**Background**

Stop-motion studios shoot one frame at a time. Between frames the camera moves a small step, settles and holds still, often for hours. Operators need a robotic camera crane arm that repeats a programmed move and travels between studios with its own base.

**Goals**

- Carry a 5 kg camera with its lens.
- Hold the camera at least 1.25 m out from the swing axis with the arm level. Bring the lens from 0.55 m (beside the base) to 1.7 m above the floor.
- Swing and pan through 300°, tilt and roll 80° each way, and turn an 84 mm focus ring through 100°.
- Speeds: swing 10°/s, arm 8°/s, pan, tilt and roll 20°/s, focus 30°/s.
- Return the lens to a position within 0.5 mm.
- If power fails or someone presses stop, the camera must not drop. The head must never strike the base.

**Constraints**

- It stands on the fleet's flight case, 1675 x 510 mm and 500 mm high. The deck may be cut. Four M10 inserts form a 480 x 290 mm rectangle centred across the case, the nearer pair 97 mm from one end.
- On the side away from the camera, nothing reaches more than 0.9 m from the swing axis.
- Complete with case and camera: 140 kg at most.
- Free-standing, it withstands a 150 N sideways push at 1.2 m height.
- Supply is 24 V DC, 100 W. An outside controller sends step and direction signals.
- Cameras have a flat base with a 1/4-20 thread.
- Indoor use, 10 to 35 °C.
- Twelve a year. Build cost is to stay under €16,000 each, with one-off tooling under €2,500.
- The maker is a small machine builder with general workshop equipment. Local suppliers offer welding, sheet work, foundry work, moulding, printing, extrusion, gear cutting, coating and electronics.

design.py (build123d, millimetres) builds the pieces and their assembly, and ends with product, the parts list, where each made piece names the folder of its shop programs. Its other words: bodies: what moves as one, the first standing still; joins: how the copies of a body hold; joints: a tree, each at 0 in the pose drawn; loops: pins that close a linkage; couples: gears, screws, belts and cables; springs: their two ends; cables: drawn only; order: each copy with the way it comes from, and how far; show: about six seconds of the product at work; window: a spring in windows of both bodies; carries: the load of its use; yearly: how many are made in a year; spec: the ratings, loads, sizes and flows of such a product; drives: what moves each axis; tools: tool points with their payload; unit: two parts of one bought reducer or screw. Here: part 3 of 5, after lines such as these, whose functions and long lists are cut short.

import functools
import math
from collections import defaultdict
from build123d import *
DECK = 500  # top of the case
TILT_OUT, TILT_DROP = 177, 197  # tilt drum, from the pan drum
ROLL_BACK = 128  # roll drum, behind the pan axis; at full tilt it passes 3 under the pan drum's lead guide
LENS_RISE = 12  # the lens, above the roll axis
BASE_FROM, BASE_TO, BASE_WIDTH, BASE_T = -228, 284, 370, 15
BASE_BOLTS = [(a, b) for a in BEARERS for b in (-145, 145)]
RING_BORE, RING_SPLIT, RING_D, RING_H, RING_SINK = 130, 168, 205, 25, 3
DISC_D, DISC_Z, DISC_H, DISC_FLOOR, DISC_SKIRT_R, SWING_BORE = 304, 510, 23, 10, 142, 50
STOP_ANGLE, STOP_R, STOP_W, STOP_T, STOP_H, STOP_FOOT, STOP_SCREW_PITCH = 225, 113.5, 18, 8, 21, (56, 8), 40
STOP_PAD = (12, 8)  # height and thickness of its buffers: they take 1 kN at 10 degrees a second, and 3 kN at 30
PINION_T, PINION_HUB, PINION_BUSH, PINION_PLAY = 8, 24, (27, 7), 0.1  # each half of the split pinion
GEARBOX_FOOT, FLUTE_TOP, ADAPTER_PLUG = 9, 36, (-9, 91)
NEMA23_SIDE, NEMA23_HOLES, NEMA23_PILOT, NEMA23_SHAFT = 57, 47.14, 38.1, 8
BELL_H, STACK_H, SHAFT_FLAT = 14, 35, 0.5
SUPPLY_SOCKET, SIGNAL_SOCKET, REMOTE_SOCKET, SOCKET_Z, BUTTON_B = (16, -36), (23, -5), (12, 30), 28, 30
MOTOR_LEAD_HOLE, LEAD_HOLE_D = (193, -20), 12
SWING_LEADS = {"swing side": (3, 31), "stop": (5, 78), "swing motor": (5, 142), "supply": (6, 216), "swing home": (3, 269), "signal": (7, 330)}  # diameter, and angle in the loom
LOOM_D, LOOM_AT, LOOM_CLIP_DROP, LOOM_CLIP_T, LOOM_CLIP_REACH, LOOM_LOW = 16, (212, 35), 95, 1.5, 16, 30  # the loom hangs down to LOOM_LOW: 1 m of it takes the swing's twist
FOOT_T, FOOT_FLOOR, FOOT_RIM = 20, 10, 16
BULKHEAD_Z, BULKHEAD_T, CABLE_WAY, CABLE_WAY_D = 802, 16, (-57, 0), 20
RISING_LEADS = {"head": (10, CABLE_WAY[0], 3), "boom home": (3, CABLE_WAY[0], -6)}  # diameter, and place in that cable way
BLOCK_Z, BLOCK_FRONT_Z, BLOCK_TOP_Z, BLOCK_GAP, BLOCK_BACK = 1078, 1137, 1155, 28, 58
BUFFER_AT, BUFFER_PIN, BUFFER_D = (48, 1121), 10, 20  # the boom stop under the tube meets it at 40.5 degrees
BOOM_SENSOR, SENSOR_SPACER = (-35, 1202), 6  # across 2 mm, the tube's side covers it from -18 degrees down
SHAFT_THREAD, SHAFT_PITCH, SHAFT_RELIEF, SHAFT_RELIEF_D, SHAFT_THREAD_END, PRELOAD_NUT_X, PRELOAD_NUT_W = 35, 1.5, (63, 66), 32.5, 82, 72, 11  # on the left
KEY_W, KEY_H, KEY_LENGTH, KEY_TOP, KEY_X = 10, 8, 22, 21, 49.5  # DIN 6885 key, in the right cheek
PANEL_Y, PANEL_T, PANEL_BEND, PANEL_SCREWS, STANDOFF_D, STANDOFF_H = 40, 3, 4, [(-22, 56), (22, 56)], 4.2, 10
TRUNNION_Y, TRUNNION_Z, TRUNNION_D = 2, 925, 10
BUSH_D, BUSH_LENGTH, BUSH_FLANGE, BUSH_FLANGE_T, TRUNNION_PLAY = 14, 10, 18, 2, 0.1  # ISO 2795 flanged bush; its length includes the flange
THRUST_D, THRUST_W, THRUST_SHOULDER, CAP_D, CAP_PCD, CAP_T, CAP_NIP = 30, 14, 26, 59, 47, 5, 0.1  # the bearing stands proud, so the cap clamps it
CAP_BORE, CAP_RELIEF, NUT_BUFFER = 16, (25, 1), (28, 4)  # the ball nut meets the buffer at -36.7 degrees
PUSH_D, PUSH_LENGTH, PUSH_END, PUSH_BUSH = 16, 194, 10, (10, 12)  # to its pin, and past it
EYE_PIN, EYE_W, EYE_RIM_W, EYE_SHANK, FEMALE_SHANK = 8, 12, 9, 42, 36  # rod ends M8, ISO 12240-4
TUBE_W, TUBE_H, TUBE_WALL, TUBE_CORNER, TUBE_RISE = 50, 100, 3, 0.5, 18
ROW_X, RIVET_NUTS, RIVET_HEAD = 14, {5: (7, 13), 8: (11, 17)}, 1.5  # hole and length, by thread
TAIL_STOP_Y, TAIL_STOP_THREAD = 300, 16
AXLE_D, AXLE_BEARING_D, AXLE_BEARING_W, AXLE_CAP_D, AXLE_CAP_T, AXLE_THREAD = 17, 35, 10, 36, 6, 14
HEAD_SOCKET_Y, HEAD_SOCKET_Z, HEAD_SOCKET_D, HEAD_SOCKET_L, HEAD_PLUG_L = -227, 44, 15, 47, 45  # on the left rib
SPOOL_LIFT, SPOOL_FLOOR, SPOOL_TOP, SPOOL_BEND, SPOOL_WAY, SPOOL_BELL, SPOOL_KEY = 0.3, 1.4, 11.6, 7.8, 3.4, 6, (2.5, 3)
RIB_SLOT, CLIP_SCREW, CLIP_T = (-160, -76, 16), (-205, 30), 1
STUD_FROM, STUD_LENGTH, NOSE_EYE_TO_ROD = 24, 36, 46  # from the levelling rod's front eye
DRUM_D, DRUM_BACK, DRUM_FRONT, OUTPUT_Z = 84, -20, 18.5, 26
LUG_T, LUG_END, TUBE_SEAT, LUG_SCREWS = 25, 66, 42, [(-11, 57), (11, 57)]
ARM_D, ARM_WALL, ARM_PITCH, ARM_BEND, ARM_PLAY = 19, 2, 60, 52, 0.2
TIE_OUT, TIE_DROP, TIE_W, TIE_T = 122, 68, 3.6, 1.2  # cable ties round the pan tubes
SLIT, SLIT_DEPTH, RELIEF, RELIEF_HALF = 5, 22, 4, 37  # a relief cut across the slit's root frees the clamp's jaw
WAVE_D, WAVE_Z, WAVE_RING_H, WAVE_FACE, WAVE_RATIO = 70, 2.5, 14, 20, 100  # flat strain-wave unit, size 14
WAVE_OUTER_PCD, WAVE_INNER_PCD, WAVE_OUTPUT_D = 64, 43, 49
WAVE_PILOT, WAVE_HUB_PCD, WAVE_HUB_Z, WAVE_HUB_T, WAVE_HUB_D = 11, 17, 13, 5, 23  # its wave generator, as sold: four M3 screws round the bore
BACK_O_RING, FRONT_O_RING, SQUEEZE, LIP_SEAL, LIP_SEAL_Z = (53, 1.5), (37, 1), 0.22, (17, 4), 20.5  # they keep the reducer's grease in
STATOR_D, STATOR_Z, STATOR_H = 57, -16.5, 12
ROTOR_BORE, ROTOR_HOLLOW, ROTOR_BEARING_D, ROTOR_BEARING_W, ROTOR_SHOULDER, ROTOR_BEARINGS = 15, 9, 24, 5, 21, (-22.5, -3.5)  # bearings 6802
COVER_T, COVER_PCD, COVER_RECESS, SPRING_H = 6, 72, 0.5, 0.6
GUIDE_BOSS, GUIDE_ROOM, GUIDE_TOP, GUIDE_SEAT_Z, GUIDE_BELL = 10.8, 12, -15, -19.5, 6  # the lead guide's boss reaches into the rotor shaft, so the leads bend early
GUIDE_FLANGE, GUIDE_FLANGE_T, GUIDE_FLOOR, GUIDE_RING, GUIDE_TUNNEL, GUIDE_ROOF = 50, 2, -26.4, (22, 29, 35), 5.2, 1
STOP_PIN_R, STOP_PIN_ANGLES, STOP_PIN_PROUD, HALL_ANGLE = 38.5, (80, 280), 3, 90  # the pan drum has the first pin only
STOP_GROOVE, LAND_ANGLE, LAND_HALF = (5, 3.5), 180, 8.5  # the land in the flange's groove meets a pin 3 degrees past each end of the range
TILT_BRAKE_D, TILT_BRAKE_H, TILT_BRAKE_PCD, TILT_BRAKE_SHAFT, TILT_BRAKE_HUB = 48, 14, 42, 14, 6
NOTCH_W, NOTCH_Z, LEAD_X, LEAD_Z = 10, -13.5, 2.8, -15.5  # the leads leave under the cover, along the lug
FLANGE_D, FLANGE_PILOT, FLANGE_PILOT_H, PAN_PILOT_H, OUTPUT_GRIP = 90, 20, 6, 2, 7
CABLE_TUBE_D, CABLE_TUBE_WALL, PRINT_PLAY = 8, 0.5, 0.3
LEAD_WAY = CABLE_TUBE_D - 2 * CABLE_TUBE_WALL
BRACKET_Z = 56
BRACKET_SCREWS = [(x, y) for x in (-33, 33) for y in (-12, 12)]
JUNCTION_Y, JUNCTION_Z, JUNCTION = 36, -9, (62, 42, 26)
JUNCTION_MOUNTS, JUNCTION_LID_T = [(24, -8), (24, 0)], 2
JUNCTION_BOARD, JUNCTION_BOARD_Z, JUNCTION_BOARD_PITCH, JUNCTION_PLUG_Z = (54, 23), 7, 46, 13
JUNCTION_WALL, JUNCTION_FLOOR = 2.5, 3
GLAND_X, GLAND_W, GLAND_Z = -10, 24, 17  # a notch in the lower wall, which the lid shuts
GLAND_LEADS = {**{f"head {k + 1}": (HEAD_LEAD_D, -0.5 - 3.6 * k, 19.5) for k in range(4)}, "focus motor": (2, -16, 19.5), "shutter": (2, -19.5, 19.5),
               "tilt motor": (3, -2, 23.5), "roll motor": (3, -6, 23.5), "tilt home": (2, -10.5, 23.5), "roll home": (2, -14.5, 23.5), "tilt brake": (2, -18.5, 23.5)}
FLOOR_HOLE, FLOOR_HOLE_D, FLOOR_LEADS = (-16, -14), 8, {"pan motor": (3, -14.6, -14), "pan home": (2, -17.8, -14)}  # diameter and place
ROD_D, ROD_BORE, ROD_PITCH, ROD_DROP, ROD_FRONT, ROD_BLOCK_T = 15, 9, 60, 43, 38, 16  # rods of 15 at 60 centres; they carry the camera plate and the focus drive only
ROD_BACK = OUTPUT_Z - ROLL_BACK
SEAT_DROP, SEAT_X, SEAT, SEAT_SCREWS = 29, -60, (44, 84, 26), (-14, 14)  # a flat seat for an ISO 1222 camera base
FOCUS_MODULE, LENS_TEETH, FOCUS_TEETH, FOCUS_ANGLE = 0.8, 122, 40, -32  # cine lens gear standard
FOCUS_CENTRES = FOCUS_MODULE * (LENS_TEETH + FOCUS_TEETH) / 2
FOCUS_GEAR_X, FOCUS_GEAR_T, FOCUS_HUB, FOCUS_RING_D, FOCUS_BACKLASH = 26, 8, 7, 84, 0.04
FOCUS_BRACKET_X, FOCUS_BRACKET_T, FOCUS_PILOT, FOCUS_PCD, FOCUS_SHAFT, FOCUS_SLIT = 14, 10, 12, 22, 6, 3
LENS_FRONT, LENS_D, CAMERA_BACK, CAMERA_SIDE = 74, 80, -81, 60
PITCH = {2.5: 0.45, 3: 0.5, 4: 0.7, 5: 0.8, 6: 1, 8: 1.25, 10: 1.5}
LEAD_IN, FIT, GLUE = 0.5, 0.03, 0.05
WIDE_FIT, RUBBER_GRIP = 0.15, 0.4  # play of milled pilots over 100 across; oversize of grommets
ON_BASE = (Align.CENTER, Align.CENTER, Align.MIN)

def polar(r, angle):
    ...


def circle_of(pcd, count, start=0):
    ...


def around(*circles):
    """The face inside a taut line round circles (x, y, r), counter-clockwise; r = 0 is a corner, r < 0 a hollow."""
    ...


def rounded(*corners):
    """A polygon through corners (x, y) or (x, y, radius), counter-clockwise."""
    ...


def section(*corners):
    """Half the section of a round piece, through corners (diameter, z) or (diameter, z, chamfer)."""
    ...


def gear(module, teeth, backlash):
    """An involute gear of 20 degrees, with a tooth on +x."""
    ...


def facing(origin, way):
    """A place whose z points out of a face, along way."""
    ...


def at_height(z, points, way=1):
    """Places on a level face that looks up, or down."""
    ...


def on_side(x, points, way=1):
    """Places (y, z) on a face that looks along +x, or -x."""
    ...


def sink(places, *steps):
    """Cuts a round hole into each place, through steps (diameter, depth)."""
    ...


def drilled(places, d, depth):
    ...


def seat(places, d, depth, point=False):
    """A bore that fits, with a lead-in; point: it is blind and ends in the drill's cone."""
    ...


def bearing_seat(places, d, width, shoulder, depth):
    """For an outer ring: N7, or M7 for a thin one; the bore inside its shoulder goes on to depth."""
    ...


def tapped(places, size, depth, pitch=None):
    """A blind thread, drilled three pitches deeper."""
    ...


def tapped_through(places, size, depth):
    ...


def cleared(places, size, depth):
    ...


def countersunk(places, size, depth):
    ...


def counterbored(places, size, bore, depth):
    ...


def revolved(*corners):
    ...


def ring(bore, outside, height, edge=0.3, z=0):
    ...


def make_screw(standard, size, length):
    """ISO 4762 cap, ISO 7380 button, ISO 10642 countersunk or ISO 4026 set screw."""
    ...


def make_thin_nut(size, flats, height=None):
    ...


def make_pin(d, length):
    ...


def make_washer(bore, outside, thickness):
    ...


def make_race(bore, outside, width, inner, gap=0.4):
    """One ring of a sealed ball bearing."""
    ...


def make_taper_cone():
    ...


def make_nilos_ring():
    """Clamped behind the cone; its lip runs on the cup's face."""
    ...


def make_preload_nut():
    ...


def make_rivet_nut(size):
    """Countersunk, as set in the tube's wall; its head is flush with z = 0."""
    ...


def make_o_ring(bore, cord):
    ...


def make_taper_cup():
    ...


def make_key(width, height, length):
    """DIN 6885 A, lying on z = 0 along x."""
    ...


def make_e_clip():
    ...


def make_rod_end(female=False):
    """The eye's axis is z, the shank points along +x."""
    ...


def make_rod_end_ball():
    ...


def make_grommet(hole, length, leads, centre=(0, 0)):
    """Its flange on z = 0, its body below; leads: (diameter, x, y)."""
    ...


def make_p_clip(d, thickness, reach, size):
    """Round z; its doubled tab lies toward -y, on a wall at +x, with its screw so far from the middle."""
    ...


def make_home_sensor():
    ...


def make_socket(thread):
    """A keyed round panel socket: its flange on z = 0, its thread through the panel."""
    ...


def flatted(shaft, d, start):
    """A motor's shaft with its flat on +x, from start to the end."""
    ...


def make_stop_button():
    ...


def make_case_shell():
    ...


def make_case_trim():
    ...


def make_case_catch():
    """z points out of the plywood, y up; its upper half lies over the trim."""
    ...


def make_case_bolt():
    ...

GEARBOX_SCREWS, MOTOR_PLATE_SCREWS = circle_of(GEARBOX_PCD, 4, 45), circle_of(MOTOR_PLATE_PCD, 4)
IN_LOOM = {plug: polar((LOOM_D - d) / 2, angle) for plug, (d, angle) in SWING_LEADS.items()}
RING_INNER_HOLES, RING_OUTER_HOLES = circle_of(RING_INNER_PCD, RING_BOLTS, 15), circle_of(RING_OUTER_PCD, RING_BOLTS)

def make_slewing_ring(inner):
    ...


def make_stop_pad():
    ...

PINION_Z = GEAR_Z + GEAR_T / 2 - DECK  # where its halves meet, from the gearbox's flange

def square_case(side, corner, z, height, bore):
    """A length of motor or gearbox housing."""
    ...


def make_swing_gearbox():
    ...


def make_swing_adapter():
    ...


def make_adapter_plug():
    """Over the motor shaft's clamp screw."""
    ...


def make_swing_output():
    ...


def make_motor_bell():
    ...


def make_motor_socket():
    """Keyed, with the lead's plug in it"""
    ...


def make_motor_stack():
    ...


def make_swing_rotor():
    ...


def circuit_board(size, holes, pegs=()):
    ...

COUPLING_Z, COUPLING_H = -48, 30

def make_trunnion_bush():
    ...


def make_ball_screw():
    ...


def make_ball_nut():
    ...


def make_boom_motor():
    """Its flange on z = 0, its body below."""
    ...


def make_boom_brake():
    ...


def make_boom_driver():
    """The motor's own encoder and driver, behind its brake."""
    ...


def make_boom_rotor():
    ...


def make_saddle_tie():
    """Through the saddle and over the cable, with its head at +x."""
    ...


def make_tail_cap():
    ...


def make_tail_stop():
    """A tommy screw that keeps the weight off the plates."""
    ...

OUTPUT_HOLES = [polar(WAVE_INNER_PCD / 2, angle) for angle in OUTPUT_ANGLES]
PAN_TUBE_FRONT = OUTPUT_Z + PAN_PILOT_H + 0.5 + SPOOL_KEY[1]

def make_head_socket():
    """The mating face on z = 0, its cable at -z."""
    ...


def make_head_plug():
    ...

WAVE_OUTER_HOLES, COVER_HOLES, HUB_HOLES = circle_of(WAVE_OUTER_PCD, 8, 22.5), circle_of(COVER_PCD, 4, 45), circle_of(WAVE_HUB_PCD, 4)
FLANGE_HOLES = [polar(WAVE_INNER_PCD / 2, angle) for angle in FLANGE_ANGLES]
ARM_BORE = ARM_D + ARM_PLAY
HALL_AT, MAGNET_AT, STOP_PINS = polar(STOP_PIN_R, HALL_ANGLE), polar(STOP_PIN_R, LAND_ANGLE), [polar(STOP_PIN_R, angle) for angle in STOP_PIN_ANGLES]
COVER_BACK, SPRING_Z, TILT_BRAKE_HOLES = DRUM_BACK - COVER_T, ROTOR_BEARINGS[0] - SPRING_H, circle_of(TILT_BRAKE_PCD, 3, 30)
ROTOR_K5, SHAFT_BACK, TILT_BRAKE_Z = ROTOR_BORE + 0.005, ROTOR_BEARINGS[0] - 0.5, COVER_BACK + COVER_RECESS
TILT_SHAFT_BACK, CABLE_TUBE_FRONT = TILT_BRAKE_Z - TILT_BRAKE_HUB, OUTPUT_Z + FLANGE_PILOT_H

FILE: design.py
LUG_RELIEF, BRACKET_RELIEF = LUG_END - SLIT_DEPTH + RELIEF / 2, DRUM_D / 2 - SLIT_DEPTH + RELIEF / 2


def make_drum():
    half = DRUM_D / 2
    with BuildPart() as drum:
        with BuildSketch():
            add(around((0, 0, half), (half - 1, LUG_END - 1, 1), (1 - half, LUG_END - 1, 1)))
        extrude(amount=LUG_T / 2, both=True)
        for start, end in ((LUG_T / 2, DRUM_FRONT), (-LUG_T / 2, DRUM_BACK)):
            with BuildSketch(Plane.XY.offset(start)):
                Circle(half)
            extrude(amount=end - start)
        seat(at_height(DRUM_FRONT, [(0, 0)]), WAVE_D, DRUM_FRONT - WAVE_Z)
        seat(at_height(DRUM_BACK, [(0, 0)], -1), STATOR_D, STATOR_Z + STATOR_H - DRUM_BACK)
        drilled(at_height(DRUM_BACK, [(0, 0)], -1), 50, ROTOR_BEARINGS[1] - DRUM_BACK)
        bearing_seat(at_height(ROTOR_BEARINGS[1], [(0, 0)], -1), ROTOR_BEARING_D, ROTOR_BEARING_W, ROTOR_SHOULDER, WAVE_Z - ROTOR_BEARINGS[1])
        tapped(at_height(WAVE_Z, WAVE_OUTER_HOLES), 3, 7.5)
        tapped(at_height(DRUM_BACK, COVER_HOLES, -1), 3, 7)
        drilled(at_height(DRUM_FRONT, [HALL_AT]), 4.1, DRUM_FRONT - DRUM_BACK)
        seat(at_height(DRUM_FRONT, STOP_PINS), 3, 10.5 - STOP_PIN_PROUD, point=True)
        tapped(on_side(-half, JUNCTION_MOUNTS, -1), 3, 6.5)
        seat([facing((x * ARM_PITCH / 2, LUG_END, 0), (0, 1, 0)) for x in (-1, 1)], ARM_BORE, LUG_END - TUBE_SEAT + 0.5, point=True)
        with Locations((0, LUG_END, 0)):  # the clamp's slit
            Box(ARM_PITCH, 2 * SLIT_DEPTH, SLIT, mode=Mode.SUBTRACT)
        with BuildSketch(Plane.XY.offset(-LUG_T / 2)), Locations((0, LUG_RELIEF)):
            SlotCenterToCenter(2 * RELIEF_HALF, RELIEF)
        extrude(amount=(LUG_T - SLIT) / 2, mode=Mode.SUBTRACT)
        with BuildSketch(Plane.XY.offset(DRUM_BACK)), Locations((0, half - 10)):
            Rectangle(NOTCH_W, 24)
        extrude(amount=NOTCH_Z - DRUM_BACK, mode=Mode.SUBTRACT)
        counterbored(at_height(-LUG_T / 2, LUG_SCREWS, -1), 4, 4.5, LUG_T / 2)
        tapped_through(at_height(LUG_T / 2, LUG_SCREWS), 4, LUG_T / 2)
    return drum.part


def make_drum_cover():
    """The rear bearing slides in it, and a wave washer preloads both. Its three threads take the lead guide, or the tilt brake."""
    spigot, front, bore = STATOR_D - FIT, ROTOR_BEARINGS[0] + ROTOR_BEARING_W, ROTOR_BEARING_D + FIT
    with BuildPart() as cover:
        revolve(section((ROTOR_SHOULDER, TILT_BRAKE_Z), (53, TILT_BRAKE_Z), (54, COVER_BACK), (DRUM_D, COVER_BACK, 1), (DRUM_D, DRUM_BACK, 0.3), (spigot, DRUM_BACK), (spigot, front, LEAD_IN),
                        (bore, front, LEAD_IN), (bore, SPRING_Z), (ROTOR_SHOULDER, SPRING_Z)), Axis.Z)
        countersunk(at_height(COVER_BACK, COVER_HOLES, -1), 3, COVER_T)
        tapped_through(at_height(TILT_BRAKE_Z, TILT_BRAKE_HOLES, -1), 3, 10)
    return cover.part


def make_lead_guide():
    """The leads bend over its bell mouth, inside its guard ring; its tunnel, toward +y, holds them flat on the cover. Its boss takes the cable tube's end."""
    bore, socket, boss, spigot, shoulder = LEAD_WAY / 2, (CABLE_TUBE_D + PRINT_PLAY) / 2, GUIDE_BOSS / 2, ROTOR_SHOULDER / 2 - PRINT_PLAY / 2, SHAFT_BACK - 2 * PRINT_PLAY
    (inner, crest, foot), rim = (d / 2 for d in GUIDE_RING), GUIDE_FLANGE / 2
    back, flange = GUIDE_FLOOR - GUIDE_TUNNEL - GUIDE_ROOF, TILT_BRAKE_Z - GUIDE_FLANGE_T
    with BuildPart() as guide:
        with BuildSketch(Plane.XZ):
            add(rounded((bore, GUIDE_FLOOR, GUIDE_BELL), (inner, GUIDE_FLOOR), (inner, back, LEAD_IN), (crest, back, 1), (foot, flange), (rim, flange, LEAD_IN), (rim, TILT_BRAKE_Z), (spigot, TILT_BRAKE_Z),
                        (spigot, shoulder, LEAD_IN), (boss, shoulder), (boss, GUIDE_TOP), (socket, GUIDE_TOP), (socket, GUIDE_SEAT_Z), (bore, GUIDE_SEAT_Z)))
        revolve(axis=Axis.Z)
        with Locations((0, inner - 1, GUIDE_FLOOR)):
            Box(GUIDE_TUNNEL, rim, GUIDE_TUNNEL, align=(Align.CENTER, Align.MIN, Align.MAX), mode=Mode.SUBTRACT)
        cleared(at_height(flange, TILT_BRAKE_HOLES, -1), 3, GUIDE_FLANGE_T)
    return guide.part


def make_tilt_brake():
    """Its friction plate on z = 0; armature, springs and coil behind the disc."""
    with BuildPart() as brake:
        revolve(section((ROTOR_SHOULDER, -TILT_BRAKE_H), (TILT_BRAKE_D, -TILT_BRAKE_H, LEAD_IN), (TILT_BRAKE_D, 0, 0.3), (ROTOR_SHOULDER, 0), (ROTOR_SHOULDER, -1.9), (36, -1.9), (36, -4.1), (ROTOR_SHOULDER, -4.1)), Axis.Z)
        cleared(at_height(0, TILT_BRAKE_HOLES), 3, TILT_BRAKE_H)
    return brake.part


def make_tilt_brake_disc():
    with BuildPart() as disc:
        revolve(section((0, -TILT_BRAKE_HUB), (18, -TILT_BRAKE_HUB), (18, -4), (35, -4), (35, -2), (18, -2), (18, -0.5), (0, -0.5)), Axis.Z)
        with BuildSketch():
            Circle(TILT_BRAKE_SHAFT / 2)
            with Locations((TILT_BRAKE_SHAFT - SHAFT_FLAT, 0)):
                Rectangle(TILT_BRAKE_SHAFT, TILT_BRAKE_SHAFT, mode=Mode.SUBTRACT)
        extrude(amount=-TILT_BRAKE_HUB, mode=Mode.SUBTRACT)
    return disc.part


def make_notch_seal():
    """In a drum's notch, round the motor's lead; the cover squeezes it by a tenth."""
    with BuildPart() as seal:
        with Locations((0, 33, NOTCH_Z)):
            Box(NOTCH_W, 6, 1.1 * (NOTCH_Z - DRUM_BACK), align=(Align.CENTER, Align.CENTER, Align.MAX))
        drilled([facing((LEAD_X, 36, LEAD_Z), (0, 1, 0))], 3, 7)
    return seal.part


FLANGE_UNDER, STOP_ARC = WAVE_FACE - 1, [polar(STOP_PIN_R, LAND_ANGLE + angle) for angle in (LAND_HALF, 180, -LAND_HALF)]

def flange_blank(bore, pilot_h):
    """Its skirt laps the drum, as a gap seal. It holds the lip seal, and is recessed over the wave generator's screws."""
    pilot, front, (seal, seal_h) = FLANGE_PILOT - FIT, OUTPUT_Z + pilot_h, LIP_SEAL
    return revolved((bore, LIP_SEAL_Z + seal_h), (seal, LIP_SEAL_Z + seal_h), (seal, LIP_SEAL_Z, LEAD_IN), (WAVE_HUB_D + 1, LIP_SEAL_Z), (WAVE_HUB_D + 1, WAVE_FACE), (WAVE_OUTPUT_D, WAVE_FACE),
                    (WAVE_OUTPUT_D, FLANGE_UNDER, 0.3), (DRUM_D + 1, FLANGE_UNDER), (DRUM_D + 1, FLANGE_UNDER - 3, LEAD_IN), (FLANGE_D, FLANGE_UNDER - 3, LEAD_IN),
                    (FLANGE_D, OUTPUT_Z, 1), (pilot, OUTPUT_Z), (pilot, front, LEAD_IN), (bore, front, LEAD_IN))


GLUED_FLANGE, CLEAR_FLANGE = (CABLE_TUBE_D + GLUE, FLANGE_PILOT_H), (ROTOR_HOLLOW, PAN_PILOT_H)  # bore, and height of the pilot


def drum_flange(bore, pilot_h):
    """The drum's stop pins run in its groove. The land holds the magnet, which meets the Hall sensor at one end of the range: home is always sought that way."""
    with BuildPart() as flange:
        add(flange_blank(bore, pilot_h))
        with BuildSketch(Plane.XY.offset(FLANGE_UNDER)):
            SlotArc(Edge.make_three_point_arc(*STOP_ARC), STOP_GROOVE[0])
        extrude(amount=STOP_GROOVE[1], mode=Mode.SUBTRACT)
        cleared(at_height(OUTPUT_Z, OUTPUT_HOLES), 3, OUTPUT_Z - WAVE_FACE)
        countersunk(at_height(OUTPUT_Z, FLANGE_HOLES), 3, OUTPUT_Z - WAVE_FACE)
        drilled(at_height(FLANGE_UNDER, [MAGNET_AT], -1), 3 + GLUE, 2)
    return flange.part


def make_output_flange():
    """The cable tube is glued in it."""
    return drum_flange(*GLUED_FLANGE)


def make_pan_flange():
    """The cable tube turns freely in it."""
    return drum_flange(*CLEAR_FLANGE)


def rotor_shaft(*back_end):
    """back_end: the corners of its section as far as the rear bearing. Its pilot centres the wave generator, and goes on into the flange's lip seal."""
    shoulder, pilot, front = ROTOR_BEARINGS[1] + ROTOR_BEARING_W, WAVE_PILOT - 0.01, LIP_SEAL_Z + LIP_SEAL[1] - 0.5
    with BuildPart() as shaft:
        revolve(section(*back_end, (ROTOR_K5, shoulder), (17.5, shoulder), (17.5, WAVE_Z + 0.5), (WAVE_HUB_D, WAVE_Z + 0.5, 0.3), (WAVE_HUB_D, WAVE_HUB_Z, 0.3), (pilot, WAVE_HUB_Z),
                        (pilot, front, 0.4), (ROTOR_HOLLOW, front)), Axis.Z)
        tapped(at_height(WAVE_HUB_Z, HUB_HOLES), 3, 6.5)
    return shaft.part


def make_rotor_shaft():
    """Bored out behind, round the lead guide's boss."""
    return rotor_shaft((ROTOR_HOLLOW, GUIDE_TOP + 1), (GUIDE_ROOM, GUIDE_TOP + 1), (GUIDE_ROOM, SHAFT_BACK), (ROTOR_K5, SHAFT_BACK, 0.4))


def make_tilt_rotor_shaft():
    """It goes on into the brake, with a flat."""
    d = TILT_BRAKE_SHAFT - FIT
    with BuildPart() as shaft:
        add(rotor_shaft((ROTOR_HOLLOW, TILT_SHAFT_BACK), (d, TILT_SHAFT_BACK, 0.3), (d, SHAFT_BACK - 0.5), (ROTOR_K5, SHAFT_BACK + 0.4)))
        with Locations((TILT_BRAKE_SHAFT - SHAFT_FLAT - FIT, 0, TILT_SHAFT_BACK)):
            Box(TILT_BRAKE_SHAFT, TILT_BRAKE_SHAFT, TILT_BRAKE_HUB, align=ON_BASE, mode=Mode.SUBTRACT)
    return shaft.part


def make_lip_seal():
    """Its lip faces the grease, at z = 0."""
    d, height = LIP_SEAL[0] + 0.2, LIP_SEAL[1]
    return revolved((WAVE_PILOT - 0.2, 0.8), (WAVE_PILOT + 0.8, 0.2), (13.4, height - 1.2), (15, height - 1.2), (15, 0), (d, 0), (d, height, 0.3), (WAVE_PILOT + 1.4, height))


def make_cable_tube():
    """The roll drum's: it guards the leads from the fast shaft, and its free end turns in the lead guide."""
    return make_washer(LEAD_WAY, CABLE_TUBE_D, CABLE_TUBE_FRONT - GUIDE_SEAT_Z - 0.5)


def make_tilt_cable_tube():
    """It ends just behind the rotor shaft."""
    return make_washer(LEAD_WAY, CABLE_TUBE_D, CABLE_TUBE_FRONT - TILT_SHAFT_BACK + 0.2)


def make_pan_cable_tube():
    """Glued in the lead guide, it turns with the drum, and drives the lead spool by the slot across its end."""
    length = PAN_TUBE_FRONT - GUIDE_SEAT_Z
    with BuildPart() as tube:
        add(make_washer(LEAD_WAY, CABLE_TUBE_D, length))
        with Locations((0, 0, length - SPOOL_KEY[1])):
            Box(SPOOL_KEY[0], 2 * CABLE_TUBE_D, SPOOL_KEY[1], align=ON_BASE, mode=Mode.SUBTRACT)
    return tube.part


def o_ring_groove(place, bore, cord):
    """In the face at that place; the ring fills three quarters of it."""
    add(make_washer(bore - 0.3 * cord, bore + 2.3 * cord, (1 - SQUEEZE) * cord).moved(place * Rot(180, 0, 0)), mode=Mode.SUBTRACT)


def make_stator():
    return ring(34, STATOR_D - GLUE, STATOR_H, z=STATOR_Z)


def make_rotor():
    back, front, bore = ROTOR_BEARINGS[0] + ROTOR_BEARING_W, ROTOR_BEARINGS[1], ROTOR_BORE + GLUE
    return revolved((bore, back), (17.8, back), (17.8, back + 0.5), (33.6, back + 0.5), (33.6, front - 0.5), (17.8, front - 0.5), (17.8, front), (bore, front))


def make_flexspline():
    """With the outer ring of the unit's crossed-roller bearing."""
    top, d = WAVE_Z + WAVE_RING_H, WAVE_D - FIT
    with BuildPart() as spline:
        revolve(section((34, WAVE_Z), (d, WAVE_Z, 0.3), (d, top, 0.3), (WAVE_OUTPUT_D + 0.2, top), (WAVE_OUTPUT_D + 0.2, WAVE_Z + 1), (35.4, WAVE_Z + 1), (35.4, WAVE_HUB_Z + WAVE_HUB_T + 0.5),
                        (34, WAVE_HUB_Z + WAVE_HUB_T + 0.5)), Axis.Z)
        cleared(at_height(top, WAVE_OUTER_HOLES), 3, WAVE_RING_H)
        o_ring_groove(at_height(WAVE_Z, [(0, 0)], -1)[0], *BACK_O_RING)
    return spline.part


def make_circular_spline():
    """With the inner ring of that bearing."""
    with BuildPart() as spline:
        add(ring(35.6, WAVE_OUTPUT_D - FIT, WAVE_FACE - WAVE_Z - 1.2, z=WAVE_Z + 1.2))
        drilled(at_height(WAVE_FACE, OUTPUT_HOLES + FLANGE_HOLES), 3, 9)
        o_ring_groove(Pos(0, 0, WAVE_FACE), *FRONT_O_RING)
    return spline.part


def make_wave_generator():
    """Its hub, in a flexible bearing of 25 x 34."""
    with BuildPart() as generator:
        add(ring(WAVE_PILOT, 33.8, WAVE_HUB_T, z=WAVE_HUB_Z))
        cleared(at_height(WAVE_HUB_Z + WAVE_HUB_T, HUB_HOLES), 3, WAVE_HUB_T)
    return generator.part


# ================================================================ Head frame and cradle

PAN_LEGS = (TILT_OUT - TUBE_SEAT, TILT_DROP - TUBE_SEAT)
TILT_LEGS = (ROLL_BACK + DRUM_D / 2, TILT_OUT - BRACKET_Z - TUBE_SEAT)


def bent_tube(first, second):
    """From the origin along +x, then along +y."""
    with BuildPart() as tube:
        with BuildLine():
            FilletPolyline((0, 0), (first, 0), (first, second), radius=ARM_BEND)
        with BuildSketch(Plane.YZ):
            Circle(ARM_D / 2)
            Circle(ARM_D / 2 - ARM_WALL, mode=Mode.SUBTRACT)
        sweep()
    return tube.part


def make_pan_tube():
    return bent_tube(*PAN_LEGS)


def make_tilt_tube():
    return bent_tube(*TILT_LEGS)


def make_cable_tie():
    """Round both pan tubes, with its head at +x."""
    with BuildPart() as tie:
        with BuildSketch():
            SlotCenterToCenter(ARM_PITCH, ARM_D + 2 * TIE_T)
            with Locations(((ARM_PITCH + ARM_D) / 2 + 2, 0)):
                RectangleRounded(4, 5, 1)
            SlotCenterToCenter(ARM_PITCH, ARM_D, mode=Mode.SUBTRACT)
        extrude(amount=TIE_W / 2, both=True)
    return tie.part


def output_seat(top):
    """Pilot, cable way and screw holes of a piece that sits on a drum's flange."""
    sink(at_height(OUTPUT_Z, [(0, 0)], -1), (FLANGE_PILOT + 2 * LEAD_IN, 0), (FLANGE_PILOT, LEAD_IN), (FLANGE_PILOT, FLANGE_PILOT_H + 1), (12, FLANGE_PILOT_H + 1), (12, top - OUTPUT_Z))
    counterbored(at_height(top, OUTPUT_HOLES), 3, top - OUTPUT_Z - OUTPUT_GRIP, top - OUTPUT_Z)


def make_tilt_bracket():
    low, top = BRACKET_Z - LUG_T / 2, BRACKET_Z + LUG_T / 2
    with BuildPart() as bracket:
        with BuildSketch(Plane.XY.offset(low)):
            Rectangle(DRUM_D, DRUM_D)
        extrude(amount=LUG_T)
        with BuildSketch(Plane.XY.offset(low)):
            Circle(27)
        extrude(amount=OUTPUT_Z - low)
        for way in (1, -1):
            seat(on_side(way * DRUM_D / 2, [(y * ARM_PITCH / 2, BRACKET_Z) for y in (-1, 1)], way), ARM_BORE, DRUM_D / 2)
        with Locations([(x * DRUM_D / 2, 0, BRACKET_Z) for x in (-1, 1)]):  # the clamps' slits
            Box(2 * SLIT_DEPTH, ARM_PITCH, SLIT, mode=Mode.SUBTRACT)
        with BuildSketch(Plane.XY.offset(top)), Locations(circle_of(2 * BRACKET_RELIEF, 2)):
            SlotCenterToCenter(2 * RELIEF_HALF, RELIEF, rotation=90)
        extrude(amount=(SLIT - LUG_T) / 2, mode=Mode.SUBTRACT)
        output_seat(top)
        counterbored(at_height(top, BRACKET_SCREWS), 4, 4.5, LUG_T / 2)
        tapped_through(at_height(low, BRACKET_SCREWS, -1), 4, LUG_T / 2)
    return bracket.part


def make_rod_block():
    """In the roll drum's axes: +x is down."""
    top, half = OUTPUT_Z + ROD_BLOCK_T, ROD_PITCH / 2
    with BuildPart() as block:
        with BuildSketch(Plane.XY.offset(OUTPUT_Z)):
            add(around((0, 0, 30), (ROD_DROP, -half, 11), (ROD_DROP, half, 11)))
            with Locations((ROD_DROP, 0)):
                Rectangle(SLIT, ROD_PITCH, mode=Mode.SUBTRACT)
        extrude(amount=ROD_BLOCK_T)
        seat(at_height(top, [(ROD_DROP, -half), (ROD_DROP, half)]), ROD_D + 0.05, ROD_BLOCK_T)
        output_seat(top)
        clamps = [(y, OUTPUT_Z + ROD_BLOCK_T / 2) for y in SEAT_SCREWS]
        cleared(on_side(ROD_DROP + 11, clamps), 4, 11)
        tapped(on_side(ROD_DROP - SLIT / 2, clamps), 4, 9)
    return block.part


def make_lens_rod():
    return ring(ROD_BORE, ROD_D, ROD_FRONT - ROD_BACK - 0.5, LEAD_IN)


def make_camera_plate():
    """z = 0 is the camera's seat."""
    length, width, height = SEAT
    rods = SEAT_DROP - ROD_DROP
    with BuildPart() as plate:
        with BuildSketch():
            RectangleRounded(length, width, 2)
        extrude(amount=-height)
        seat(on_side(length / 2, [(y * ROD_PITCH / 2, rods) for y in (-1, 1)]), ROD_D + 0.05, length)
        with Locations((0, 0, rods)):
            Box(length, ROD_PITCH, SLIT, mode=Mode.SUBTRACT)
        sink(at_height(-height, [(0, 0)], -1), (13, height + rods), (6.6, height + rods), (6.6, height))  # for the 1/4-20 UNC camera screw
        cleared(at_height(-height, [(0, y) for y in SEAT_SCREWS], -1), 4, height + rods)
        tapped_through(at_height(0, [(0, y) for y in SEAT_SCREWS]), 4, -rods)
    return plate.part


FOCUS_AT = (polar(FOCUS_CENTRES, FOCUS_ANGLE)[0], polar(FOCUS_CENTRES, FOCUS_ANGLE)[1] + LENS_RISE)
FOCUS_SCREWS = [(FOCUS_AT[0] + y, FOCUS_AT[1] + z) for y, z in circle_of(FOCUS_PCD, 4, 45)]
FOCUS_CLAMP_Z = -ROD_DROP - 12


def make_focus_bracket():
    rod, foot = ROD_PITCH / 2, FOCUS_CLAMP_Z - 5
    with BuildPart() as bracket:
        with BuildSketch(Plane.YZ):
            add(around((rod - 11, foot, 0), (rod + 11, foot, 0), (rod + 16, -ROD_DROP - 5, -5), (*FOCUS_AT, 17), (rod, -ROD_DROP, 11)))
            with Locations((rod, -ROD_DROP - 10)):
                Rectangle(FOCUS_SLIT, 20, mode=Mode.SUBTRACT)
        extrude(amount=FOCUS_BRACKET_T)
        seat(on_side(FOCUS_BRACKET_T, [(rod, -ROD_DROP)]), ROD_D + 0.05, FOCUS_BRACKET_T)
        seat(on_side(0, [FOCUS_AT], -1), FOCUS_PILOT, FOCUS_BRACKET_T)
        countersunk(on_side(FOCUS_BRACKET_T, FOCUS_SCREWS), 3, FOCUS_BRACKET_T)
        cleared([facing((FOCUS_BRACKET_T / 2, rod - 11, FOCUS_CLAMP_Z), (0, -1, 0))], 4, 11)
        tapped_through([facing((FOCUS_BRACKET_T / 2, rod, FOCUS_CLAMP_Z), (0, -1, 0))], 4, 11)
    return bracket.part


def make_focus_motor():
    """Its face on z = 0, its body below."""
    with BuildPart() as motor:
        add(square_case(28, 3, -48, 26, FOCUS_SHAFT + 0.2))
        add(ring(FOCUS_SHAFT + 0.2, 28, 22, z=-22))
        add(make_washer(FOCUS_SHAFT + 0.2, FOCUS_PILOT - FIT, 2))
        drilled(at_height(0, circle_of(FOCUS_PCD, 4, 45)), 3, 8)
    return motor.part


def make_focus_shaft():
    return flatted(revolved((0, -20), (FOCUS_SHAFT, -20), (FOCUS_SHAFT, 26, LEAD_IN), (0, 26)), FOCUS_SHAFT, 12)


def focus_gear(count, bore, hub, screw_angles, teeth):
    with BuildPart() as wheel:
        with BuildSketch():
            add(gear(FOCUS_MODULE, count, FOCUS_BACKLASH)) if teeth else Circle(FOCUS_MODULE * (count + 2) / 2)
        extrude(amount=FOCUS_GEAR_T)
        revolve(section((0, FOCUS_GEAR_T), (hub, FOCUS_GEAR_T), (hub, FOCUS_GEAR_T + FOCUS_HUB, LEAD_IN), (0, FOCUS_GEAR_T + FOCUS_HUB)), Axis.Z)
        seat(at_height(0, [(0, 0)], -1), bore, FOCUS_GEAR_T + FOCUS_HUB)
        tapped_through(hub_screws(hub, screw_angles), 3, (hub - bore) / 2 + 1)
    return wheel.part


def hub_screws(d, angles):
    return [Rot(0, 0, angle) * on_side(d / 2, [(0, FOCUS_GEAR_T + FOCUS_HUB / 2)])[0] for angle in angles]


LENS_SCREW_ANGLES = (60, 180, 300)


def make_lens_gear(teeth=True):
    with BuildPart() as wheel:
        add(focus_gear(LENS_TEETH, FOCUS_RING_D + 0.1, 95, LENS_SCREW_ANGLES, teeth))
        drilled(at_height(FOCUS_GEAR_T + FOCUS_HUB, circle_of(89.5, 12, 15)), 2.6, FOCUS_GEAR_T + FOCUS_HUB)
    return wheel.part


def make_focus_pinion(teeth=True):
    return focus_gear(FOCUS_TEETH, FOCUS_SHAFT, 18, (0,), teeth)


JUNCTION_LID_HOLES = [(x * (JUNCTION[0] / 2 - 4), y * (JUNCTION[1] / 2 - 4)) for x in (-1, 1) for y in (-1, 1)]
JUNCTION_FLOOR_HOLES = [(JUNCTION_Y - y, z - JUNCTION_Z) for y, z in JUNCTION_MOUNTS]
JUNCTION_BOARD_HOLES = circle_of(JUNCTION_BOARD_PITCH, 2)


def make_junction_box():
    """Its floor on z = 0, against the pan drum's lug; the cables leave through a notch toward -y, the pan drum's own through the floor."""
    length, width, height = JUNCTION
    x, y = length / 2 - JUNCTION_WALL, width / 2 - JUNCTION_WALL
    quarter = [(x, y - 5.5, 3.2), (x - 5.5, y - 5.5, 1), (x - 5.5, y, 3.2)]
    half = quarter + [(-a, b, r) for a, b, r in quarter[::-1]]
    with BuildPart() as box:
        with BuildSketch():
            RectangleRounded(length, width, 2)
        extrude(amount=height)
        with BuildSketch(Plane.XY.offset(JUNCTION_FLOOR)):
            add(rounded(*half, *((-a, -b, r) for a, b, r in half)))
        extrude(amount=height, mode=Mode.SUBTRACT)
        with BuildSketch(Plane.XY.offset(JUNCTION_FLOOR)):
            for way in (-1, 1):
                add(rounded(*[(way * a, way * b, r) for a, b, r in ((x + 1, -7, 0), (x + 1, 7, 0), (x, 7, 0), (x, 3.5, 3.2), (19.5, 3.5, 3), (19.5, -3.5, 3), (x, -3.5, 3.2), (x, -7, 0))]))
        extrude(amount=JUNCTION_BOARD_Z - JUNCTION_FLOOR)
        with Locations((GLAND_X, -width / 2, GLAND_Z)):
            Box(GLAND_W, 12, height, align=ON_BASE, mode=Mode.SUBTRACT)
        drilled(at_height(JUNCTION_FLOOR, [FLOOR_HOLE]), FLOOR_HOLE_D, JUNCTION_FLOOR)
        tapped(at_height(height, JUNCTION_LID_HOLES), 3, 7.5)
        tapped_through(at_height(JUNCTION_BOARD_Z, JUNCTION_BOARD_HOLES), 3, JUNCTION_BOARD_Z)
        countersunk(at_height(JUNCTION_FLOOR, JUNCTION_FLOOR_HOLES), 3, JUNCTION_FLOOR)
    return box.part


def make_junction_gland():
    """It straddles the wall; free, it stands 0.4 proud, and the lid squeezes it onto the leads."""
    wall = (JUNCTION_WALL - JUNCTION[1]) / 2
    with BuildPart() as gland:
        with Locations((GLAND_X, wall, GLAND_Z)):
            Box(GLAND_W, JUNCTION_WALL, JUNCTION[2] - GLAND_Z + RUBBER_GRIP, align=ON_BASE)
        with Locations([(GLAND_X, wall + way * (JUNCTION_WALL + 1) / 2, GLAND_Z - 2) for way in (-1, 1)]):
            Box(GLAND_W - 6, 1, 3, align=ON_BASE)
        for lead, x, z in GLAND_LEADS.values():
            drilled([facing((x, wall - 3, z), (0, -1, 0))], lead, 6)
    return gland.part


def make_junction_lid():
    with BuildPart() as lid:
        with BuildSketch():
            RectangleRounded(*JUNCTION[:2], 2)
        extrude(amount=JUNCTION_LID_T)
        cleared(at_height(JUNCTION_LID_T, JUNCTION_LID_HOLES), 3, JUNCTION_LID_T)
    return lid.part


def make_junction_board():
    return circuit_board(JUNCTION_BOARD, JUNCTION_BOARD_HOLES)


# ================================================================ Camera

LENS_AXIS = Pos(0, 0, LENS_RISE) * Rot(0, 90, 0)


def make_camera():
    with BuildPart() as camera:
        with BuildSketch(Plane.XY.offset(-SEAT_DROP)):
            add(rounded((CAMERA_BACK, -90, 10), (-20, -90, 16), (-20, -56, 12), (-45, -52, 4), (-45, CAMERA_SIDE, 10), (CAMERA_BACK, CAMERA_SIDE, 10)))
        extrude(amount=84)
        fillet(camera.edges().group_by(Axis.Z)[-1], 3.5)
        loft([Pos(-57, 0, 44) * rounded((-23, -40, 6), (31, -34, 6), (31, 34, 6), (-23, 40, 6)), Pos(-57, 0, 80) * rounded((-20, -18, 6), (16, -16, 6), (16, 16, 6), (-20, 18, 6))])
        with Locations((-66, 46, 53), (-36, -72, 51)):
            Cylinder(9, 8, align=ON_BASE)
        add(LENS_AXIS * revolved((0, -50), (72, -50), (72, -24), (66, -24), (66, -20), (76, -16), (76, -4), (LENS_D, -4), (LENS_D, 17.8), (74, 17.8), (74, 42.2), (LENS_D, 42.2),
                                 (LENS_D, LENS_FRONT, 1), (73, LENS_FRONT), (73, LENS_FRONT - 1), (75, LENS_FRONT - 1), (75, LENS_FRONT - 3), (0, LENS_FRONT - 3)))
        drilled(at_height(-SEAT_DROP, [(SEAT_X, 0)], -1), 6.35, 7)
    return camera.part


def make_camera_screw():
    with BuildPart() as screw:
        revolve(section((0, -16), (6.35, -16, 0.6), (6.35, 0), (11, 0), (11, 6, 0.6), (0, 6)), Axis.Z)
        with BuildSketch(Plane.XY.offset(6)):
            RegularPolygon(2.4, 6, major_radius=False)
        extrude(amount=-3.5, mode=Mode.SUBTRACT)
    return screw.part


# ================================================================ What is made, and what is bought

ALUMINIUM, SHEET, TUBING, STEEL, MILD, FREE = "aluminium 6061-T6", "aluminium 5052-H32", "aluminium 6061-T4", "steel C45", "mild steel S235", "free-cutting steel 11SMnPb30"
ANODISED, BLACK, BLACKENED, BRIGHT = "#232326 anodised", "#232326 paint", "blackened steel", "aluminium"
RUBBER = {"finish": "black rubber", "material": "rubber EPDM"}
MAKERS, PIECES = {}, {}


def made(material, finish, *names):
    for name in names:
        folder = name.lower().replace(" ", "_")
        MAKERS[name], PIECES[name] = globals()["make_" + folder], {"folder": folder, "material": material, "finish": finish}


def bought(name, sold_as, maker, *sizes, **facts):
    MAKERS[name], PIECES[name] = functools.partial(maker, *sizes), {"bought": sold_as, **facts}
    return name


def thread(male, d, start, end, pitch=None):
    return {"male": male, "d": d, "pitch": pitch or PITCH[d], "from": list(start), "to": list(end)}


def tapped_holes(d, points, start, end):
    return [thread(False, d, (x, y, start), (x, y, end)) for x, y in points]


def screw(standard, size, length):
    kind = {"ISO4762": "Cap", "ISO7380": "Button", "ISO10642": "Countersunk", "ISO4026": "Set"}[standard]
    return bought(f"{kind} screw M{size}x{length}", f"{standard} M{size}x{length}", make_screw, standard, size, length, finish=BLACKENED)


cap, button, sunk, grub = (functools.partial(screw, standard) for standard in ("ISO4762", "ISO7380", "ISO10642", "ISO4026"))


def grommet(name, hole, length, leads, centre=(0, 0)):
    sizes = ", ".join(f"{lead[0]:g}" for lead in leads)
    bought(name, f"split rubber grommet for a hole of {hole}, cables of {sizes}", make_grommet, hole, length, list(leads), centre, **RUBBER, grams=round(hole ** 2 * length / 1100, 1))


def dowel(d, length):
    return bought(f"Dowel {d}x{length}", f"ISO2338 {d}x{length}", make_pin, d, length)


made(ALUMINIUM, ANODISED, "Base plate", "Motor plate", "Swing disc", "Gear hub", "Socket box", "Foot plate", "Bulkhead", "Head block", "Right cheek", "Left cheek", "Anchor lever",
     "Trunnion post", "Jack housing", "Jack cap", "Clevis", "Boom tube", "Upper plate", "Lower plate", "Right side cheek", "Left side cheek", "Nose sleeve", "Right rib", "Left rib",
     "Nose plate", "Pan plate", "Axle cap", "Drum", "Drum cover", "Output flange", "Pan flange", "Tilt bracket", "Rod block", "Camera plate", "Junction box",
     "Lens rod", "Weight bridge", "Weight keel", "Swing stop", "Boom stop")
made(ALUMINIUM, BRIGHT, "Lens gear", "Focus bracket")
made(SHEET, ANODISED, "Front shell", "Rear shell", "Hatch cover", "Junction lid")
made(SHEET, BRIGHT, "Board panel", "Loom hanger")
made(TUBING, ANODISED, "Pan tube", "Tilt tube")
made(STEEL, BLACKENED, "Swing gear", "Swing pinion", "Loose pinion", "Pivot shaft", "Levelling rod", "Nose axle", "Rotor shaft", "Tilt rotor shaft")
made("spring steel", "steel", "Pinion spring")
made("stainless steel 303", "stainless steel", "Push rod")
made("stainless steel 420", "stainless steel", "Eye pin")
made("stainless steel 304", "stainless steel", "Cable tube", "Tilt cable tube", "Pan cable tube")
made(FREE, BLACKENED, "Pivot spacer", "Axle sleeve", "Rib spacer", "Eye bush")
made(MILD, "zinc steel", "Weight gib")
made("cast iron", BLACK, "Right weight", "Left weight")
made("acetal (POM)", "white plastic", "Focus pinion")
made("acetal (POM)", "black plastic", "Lever guide")
made("PA12", "black plastic", "Lead guide", "Lead spool", "Spiral casing", "Cable saddle")
made("FR4", "green plastic", "Driver board", "Junction board")

FLIGHT_CASE = "flight case 1675 x 510 x 500 with bearers and M10 inserts"
bought("Case shell", FLIGHT_CASE, make_case_shell, finish="#38353a plastic", material="plywood", grams=28000, threads=tapped_holes(10, BASE_BOLTS, DECK - BASE_T, DECK - BASE_T - 32))
bought("Case trim", FLIGHT_CASE, make_case_trim, finish="#55535a paint", material="aluminium 6063-T6", grams=4200)
bought("Case catch", FLIGHT_CASE, make_case_catch, finish=BLACKENED, material=MILD, grams=60)
bought("Case bolt", FLIGHT_CASE, make_case_bolt, finish="zinc steel", material=MILD, grams=11)
SLEWING_RING = "crossed roller slewing ring bearing 130 x 205 x 25, sealed and preloaded"
bought("Slewing ring outer", SLEWING_RING, make_slewing_ring, False, finish="steel", grams=1800)
bought("Slewing ring inner", SLEWING_RING, make_slewing_ring, True, finish="steel", grams=1500, threads=tapped_holes(6, RING_INNER_HOLES, 0, RING_H))
SWING_DRIVE = "NEMA 23 stepper motor 24 V 1 A 1.3 N m with 10:1 preloaded planetary gearbox, 1 arcmin, peak 20 N m, and power-off brake 24 V 5 W 2 N m"
bought("Swing gearbox", SWING_DRIVE, make_swing_gearbox, finish=BRIGHT, grams=720, threads=tapped_holes(5, GEARBOX_SCREWS, 0, GEARBOX_FOOT))
bought("Swing gearbox adapter", SWING_DRIVE, make_swing_adapter, finish=BLACK, grams=220)
bought("Adapter plug", SWING_DRIVE, make_adapter_plug, finish="steel", grams=0.6)
bought("Swing gearbox output", SWING_DRIVE, make_swing_output, finish="steel", grams=350, threads=tapped_holes(5, [(0, 0)], PINION_Z - PINION_T + 0.5, PINION_Z - PINION_T + 14.5))
bought("Swing motor bell", SWING_DRIVE, make_motor_bell, finish=BRIGHT, grams=90)
bought("Swing motor stator", SWING_DRIVE, make_motor_stack, finish=BLACK, grams=420)
bought("Swing motor rotor", SWING_DRIVE, make_swing_rotor, finish="steel", grams=250)
bought("Swing motor socket", SWING_DRIVE, make_motor_socket, finish="black plastic", grams=2)
bought("Swing motor brake", SWING_DRIVE, make_boom_brake, finish="steel", grams=300)
bought("Pinion bush", f"PTFE-lined steel bush {PINION_HUB} x {PINION_BUSH[0]} x {PINION_BUSH[1]}", ring, PINION_HUB + 0.04, *PINION_BUSH, finish="bronze", material="phosphor bronze", grams=6.5)
bought("Pinion washer", "mudguard washer 5.3 x 30 x 2", make_washer, 5.3, 30, 2, finish="zinc steel", grams=11)
bought("Sensor spacer", "aluminium spacer 3.2 x 7 x 6", make_washer, 3.2, 7, SENSOR_SPACER, finish=BRIGHT, grams=0.5)
grommet("Motor lead grommet", LEAD_HOLE_D, 7, [(SWING_LEADS["swing motor"][0], 0, 0)])
grommet("Sensor lead grommet", LEAD_HOLE_D, 7, [(SWING_LEADS["swing home"][0], 0, 0)])
grommet("Swing bore grommet", SWING_BORE, FOOT_FLOOR, [(d, *IN_LOOM[plug]) for plug, (d, _) in SWING_LEADS.items()])
grommet("Bulkhead grommet", CABLE_WAY_D, 12, RISING_LEADS.values(), CABLE_WAY)
grommet("Junction grommet", FLOOR_HOLE_D, JUNCTION_FLOOR, [(d, x, -y) for d, x, y in FLOOR_LEADS.values()], (FLOOR_HOLE[0], -FLOOR_HOLE[1]))
bought("Brake grommet", f"open rubber grommet for a hole of {ROTOR_SHOULDER}, bore {LEAD_WAY}", make_grommet, ROTOR_SHOULDER, 7, [(LEAD_WAY, 0, 0)], **RUBBER, grams=2.5)
bought("Junction gland", f"split rubber cable entry {GLAND_W} x 10, {len(GLAND_LEADS)} leads", make_junction_gland, **RUBBER, grams=0.6)
bought("Notch seal", "split rubber cable entry 10 x 7, one cable", make_notch_seal, **RUBBER, grams=0.4)
bought("Loom clip", f"rubber-lined P-clip for {LOOM_D}, 12 wide", make_p_clip, LOOM_D, LOOM_CLIP_T, LOOM_CLIP_REACH, 5, finish="zinc steel", material="steel DC01", grams=8)
bought("Clip nut", "ISO4032 M5", make_thin_nut, 5, 8, 4.7)
bought("Home sensor", "inductive proximity sensor 24 V, NPN, make or break, block 30 x 16 x 12, 4 mm range on all metals", make_home_sensor, finish="black plastic", grams=15)
bought("Supply socket", "M16 keyed panel socket, 4 poles, 24 V 10 A", make_socket, SUPPLY_SOCKET[0], finish="nickel", grams=20, threads=[thread(True, SUPPLY_SOCKET[0], (0, 0, 0), (0, 0, -14), 1)])
bought("Signal socket", "M23 keyed panel socket, 26 poles", make_socket, SIGNAL_SOCKET[0], finish="nickel", grams=45, threads=[thread(True, SIGNAL_SOCKET[0], (0, 0, 0), (0, 0, -14), 1)])
bought("Remote socket", "M12 keyed panel socket, 8 poles, 24 V 2 A", make_socket, REMOTE_SOCKET[0], finish="nickel", grams=12, threads=[thread(True, REMOTE_SOCKET[0], (0, 0, 0), (0, 0, -14), 1)])
bought("Stop button", "latching stop button 22 mm, two break contacts, 24 V 3 A", make_stop_button, finish="#8a1410 plastic", grams=45, threads=[thread(True, 22, (0, 0, 0), (0, 0, -14), 1.5)])
bought("Button nut", "ring nut M22 x 1.5", ring, 22, 29, 6, finish="black plastic", grams=2, threads=[thread(False, 22, (0, 0, 0), (0, 0, 6), 1.5)])
bought("Standoff", f"STANDOFF M3x{STANDOFF_H}", make_washer, 3, STANDOFF_D, STANDOFF_H)
bought("Shaft key", f"DIN 6885 A key {KEY_W} x {KEY_H} x {KEY_LENGTH}", make_key, KEY_W, KEY_H, KEY_LENGTH, finish="steel", grams=12)
bought("Pivot bearing cone", "tapered roller bearing 32006", make_taper_cone, finish="steel", grams=110)
bought("Pivot bearing cup", "tapered roller bearing 32006", make_taper_cup, finish="steel", grams=60)
bought("Pivot seal", "Nilos sealing ring 32006 XAV", make_nilos_ring, finish="zinc steel", material="steel DC01", grams=4)
bought("Preload nut", "self-locking slotted nut M35 x 1.5", make_preload_nut, finish=BLACKENED, material=STEEL, grams=80, threads=[thread(False, SHAFT_THREAD, (0, 0, 0), (0, 0, PRELOAD_NUT_W), SHAFT_PITCH)])
for size, (d, length) in RIVET_NUTS.items():
    bought(f"Rivet nut M{size}", f"countersunk steel rivet nut M{size}, knurled, {d} x {length}", make_rivet_nut, size, finish="zinc steel", material=MILD, set=True, grams=round(d * d * length / 300, 1),
           threads=tapped_holes(size, [(0, 0)], -TUBE_WALL - 2, -length))
BUFFER = {"finish": "black rubber", "material": "TPU"}

bought("Boom buffer", f"polyurethane spring tube 90 Shore A, {BUFFER_PIN} x {BUFFER_D} x {2 * BLOCK_GAP}", ring, BUFFER_PIN, BUFFER_D, 2 * BLOCK_GAP, LEAD_IN, **BUFFER, grams=16)
bought("Nut buffer", f"polyurethane buffer ring 90 Shore A, {CAP_BORE} x {NUT_BUFFER[0]} x {NUT_BUFFER[1]}", ring, CAP_BORE, *NUT_BUFFER, **BUFFER, grams=2)
bought("Stop pad", f"polyurethane buffer pad 90 Shore A, {STOP_W} x {STOP_PAD[0]} x {STOP_PAD[1]}", make_stop_pad, **BUFFER, grams=2)
bought("Push rod bush", f"PTFE-lined steel bush {EYE_PIN} x {PUSH_BUSH[0]} x {PUSH_BUSH[1]}", ring, EYE_PIN + 0.02, *PUSH_BUSH, finish="bronze", material="phosphor bronze", grams=2.5)
bought("Trunnion bush", f"flanged sintered bronze bush {TRUNNION_D} x {BUSH_D} x {BUSH_LENGTH}, flange {BUSH_FLANGE} x {BUSH_FLANGE_T}", make_trunnion_bush, finish="bronze", material="sintered bronze", grams=8)
bought("Thrust bearing inner", "double-row angular contact bearing 3200-2RS", make_race, 10, THRUST_D, THRUST_W, True, finish="steel", grams=14)
bought("Thrust bearing outer", "double-row angular contact bearing 3200-2RS", make_race, 10, THRUST_D, THRUST_W, False, finish="steel", grams=37)
BALL_SCREW = "ball screw SFU1204 with preloaded nut, machined end"
bought("Ball screw", BALL_SCREW, make_ball_screw, finish="steel", grams=160, threads=[thread(True, 10, (0, 0, -15), (0, 0, -5), 1)])
bought("Ball nut", BALL_SCREW, make_ball_nut, finish="steel", grams=110)
bought("Screw lock nut", "self-locking bearing nut M10 x 1", make_thin_nut, 10, 16, 8, finish="steel", grams=9, threads=[thread(False, 10, (0, 0, 0), (0, 0, 8), 1)])
bought("Coupling", "clamp coupling 25 x 30, bores 8, 4 N m", ring, NEMA23_SHAFT, 25, COUPLING_H, LEAD_IN, finish=BRIGHT, grams=35)
BOOM_MOTOR = "NEMA 23 closed-loop stepper motor 24 V 4 A 2 N m with encoder, driver and power-off brake 24 V 5 W 2 N m"
bought("Boom motor stator", BOOM_MOTOR, make_boom_motor, finish=BLACK, grams=780)
bought("Boom motor brake", BOOM_MOTOR, make_boom_brake, finish="steel", grams=300)
bought("Boom motor driver", BOOM_MOTOR, make_boom_driver, finish=BLACK, grams=110)
bought("Boom motor rotor", BOOM_MOTOR, make_boom_rotor, finish="steel", grams=340)
for eye, sold_as, female, shank in (("Rod end", "male rod end M8, ISO 12240-4", False, thread(True, 8, (EYE_SHANK - 25, 0, 0), (EYE_SHANK, 0, 0))),
                                    ("Fine rod end", "female rod end M8 x 1, ISO 12240-4", True, thread(False, 8, (FEMALE_SHANK, 0, 0), (FEMALE_SHANK - 16, 0, 0), 1))):
    bought(eye, sold_as, make_rod_end, female, finish="zinc steel", grams=28, threads=[shank])
    bought(eye + " ball", sold_as, make_rod_end_ball, finish="steel", grams=10)
bought("Levelling stud", "stud bolt M8 x 1, 36 long", make_pin, 8, STUD_LENGTH, finish="zinc steel", grams=13, threads=[thread(True, 8, (0, 0, 0), (0, 0, STUD_LENGTH), 1)])
bought("Spring pin", "ISO 8752 spring pin 5 x 10", ring, 3, 5, 10, finish=BLACKENED, material="spring steel", grams=1)
bought("Fine lock nut", "ISO4035 M8x1", make_thin_nut, 8, 13)
bought("Tail cap", "ribbed end plug for tube 100 x 50 x 3", make_tail_cap, finish="black plastic", material="LDPE", grams=25)
bought("Tail stop", f"tommy screw M8 x {TAIL_STOP_THREAD}", make_tail_stop, finish="stainless steel", grams=50, threads=[thread(True, 8, (0, 0, 0), (0, 0, -TAIL_STOP_THREAD))])
bought("Pin clip", "DIN6799 6", make_e_clip)
HEAD_CONNECTOR = f"keyed push-pull cable connector, {HEAD_SOCKET_D} across, 26 poles, 24 V 2 A"
bought("Head socket", HEAD_CONNECTOR, make_head_socket, finish="nickel", grams=24)
bought("Head plug", HEAD_CONNECTOR, make_head_plug, finish="nickel", grams=26)
bought("Socket clip", f"P-clip for {HEAD_SOCKET_D}, 12 wide", make_p_clip, HEAD_SOCKET_D, CLIP_T, HEAD_SOCKET_Z - CLIP_SCREW[1], 4, finish="black plastic", material="PA6", grams=1.2)
bought("Cable tie", f"cable tie {TIE_W} x 200", make_cable_tie, finish="black plastic", material="PA6", flexible=True, grams=1)
bought("Saddle tie", f"cable tie {TIE_W} x 100", make_saddle_tie, finish="black plastic", material="PA6", flexible=True, grams=0.5)
for side, inner, grams in (("inner", True, 13), ("outer", False, 27)):
    bought(f"Nose bearing {side}", "angular contact bearing 7003-2RS, preloaded back to back", make_race, AXLE_D, AXLE_BEARING_D, AXLE_BEARING_W, inner, 0.02, finish="steel", grams=grams)
    bought(f"Rotor bearing {side}", "sealed ball bearing 6802-2RS", make_race, ROTOR_BORE, ROTOR_BEARING_D, ROTOR_BEARING_W, inner, finish="steel", grams=2.5 if inner else 4.5)
HEAD_MOTOR, WAVE_UNIT = "frameless hollow stepper motor 57 x 12, 24 V 0.7 A 0.2 N m", "flat strain wave reducer, size 14, 100:1, with crossed roller bearing"
bought("Head motor stator", HEAD_MOTOR, make_stator, finish="copper", grams=115)
bought("Head motor rotor", HEAD_MOTOR, make_rotor, finish="steel", grams=52)
bought("Flexspline", WAVE_UNIT, make_flexspline, finish="steel", grams=200)
bought("Circular spline", WAVE_UNIT, make_circular_spline, finish="steel", grams=100, threads=tapped_holes(3, OUTPUT_HOLES + FLANGE_HOLES, WAVE_FACE, WAVE_FACE - 9))
bought("Wave generator", WAVE_UNIT, make_wave_generator, finish="steel", grams=30)
for place, (bore, cord) in (("Back", BACK_O_RING), ("Front", FRONT_O_RING)):
    bought(f"{place} O-ring", f"ORING {bore}x{cord}", make_o_ring, bore, cord, material="rubber NBR")
bought("Lip seal", f"radial shaft seal {WAVE_PILOT} x {LIP_SEAL[0]} x {LIP_SEAL[1]}", make_lip_seal, finish="black rubber", material="rubber NBR", grams=1)
TILT_BRAKE = f"thin hollow power-off brake {TILT_BRAKE_D} x {TILT_BRAKE_H}, 24 V 4 W 0.16 N m"
bought("Tilt brake", TILT_BRAKE, make_tilt_brake, finish=BLACKENED, grams=115)
bought("Tilt brake disc", TILT_BRAKE, make_tilt_brake_disc, finish="steel", grams=8)
bought("Hall sensor", "Hall switch probe 24 V, NPN, 4 x 15, with three-core lead", make_pin, 4, 15, finish="black plastic", grams=2)
bought("Bearing spring", "wave washer 20 x 23.5, free height 1.3, 25 N", make_washer, 20, 23.5, SPRING_H, finish=BLACKENED, material="spring steel", flexible=True, grams=0.2)
bought("Home magnet", "MAGNET 3x2", make_pin, 3, 2)
FOCUS_DRIVE = "NEMA 11 stepper motor 24 V 0.4 A 0.03 N m with 14:1 planetary gearbox"
bought("Focus motor", FOCUS_DRIVE, make_focus_motor, finish=BLACK, grams=150, threads=tapped_holes(3, circle_of(FOCUS_PCD, 4, 45), 0, -8))
bought("Focus motor shaft", FOCUS_DRIVE, make_focus_shaft, finish="steel", grams=12)
bought("Camera screw", "camera screw 1/4-20 x 16", make_camera_screw, finish="stainless steel", grams=7, threads=[thread(True, 6.35, (0, 0, 0), (0, 0, -16), 1.27)])
CAMERA = "stills camera with lens and battery"
bought("Camera", CAMERA, make_camera, finish="#161618 plastic", grams=1500, threads=[thread(False, 6.35, (SEAT_X, 0, -SEAT_DROP), (SEAT_X, 0, 7 - SEAT_DROP), 1.27)])
bought("Lens focus ring", CAMERA, ring, 74.2, FOCUS_RING_D, 24, LEAD_IN, finish="#161618 plastic", grams=60)
bought("Lens front glass", CAMERA, revolved, (0, 0), (75, 0), (75, 2), (73, 2), (0, 3), finish="white plastic", grams=30)
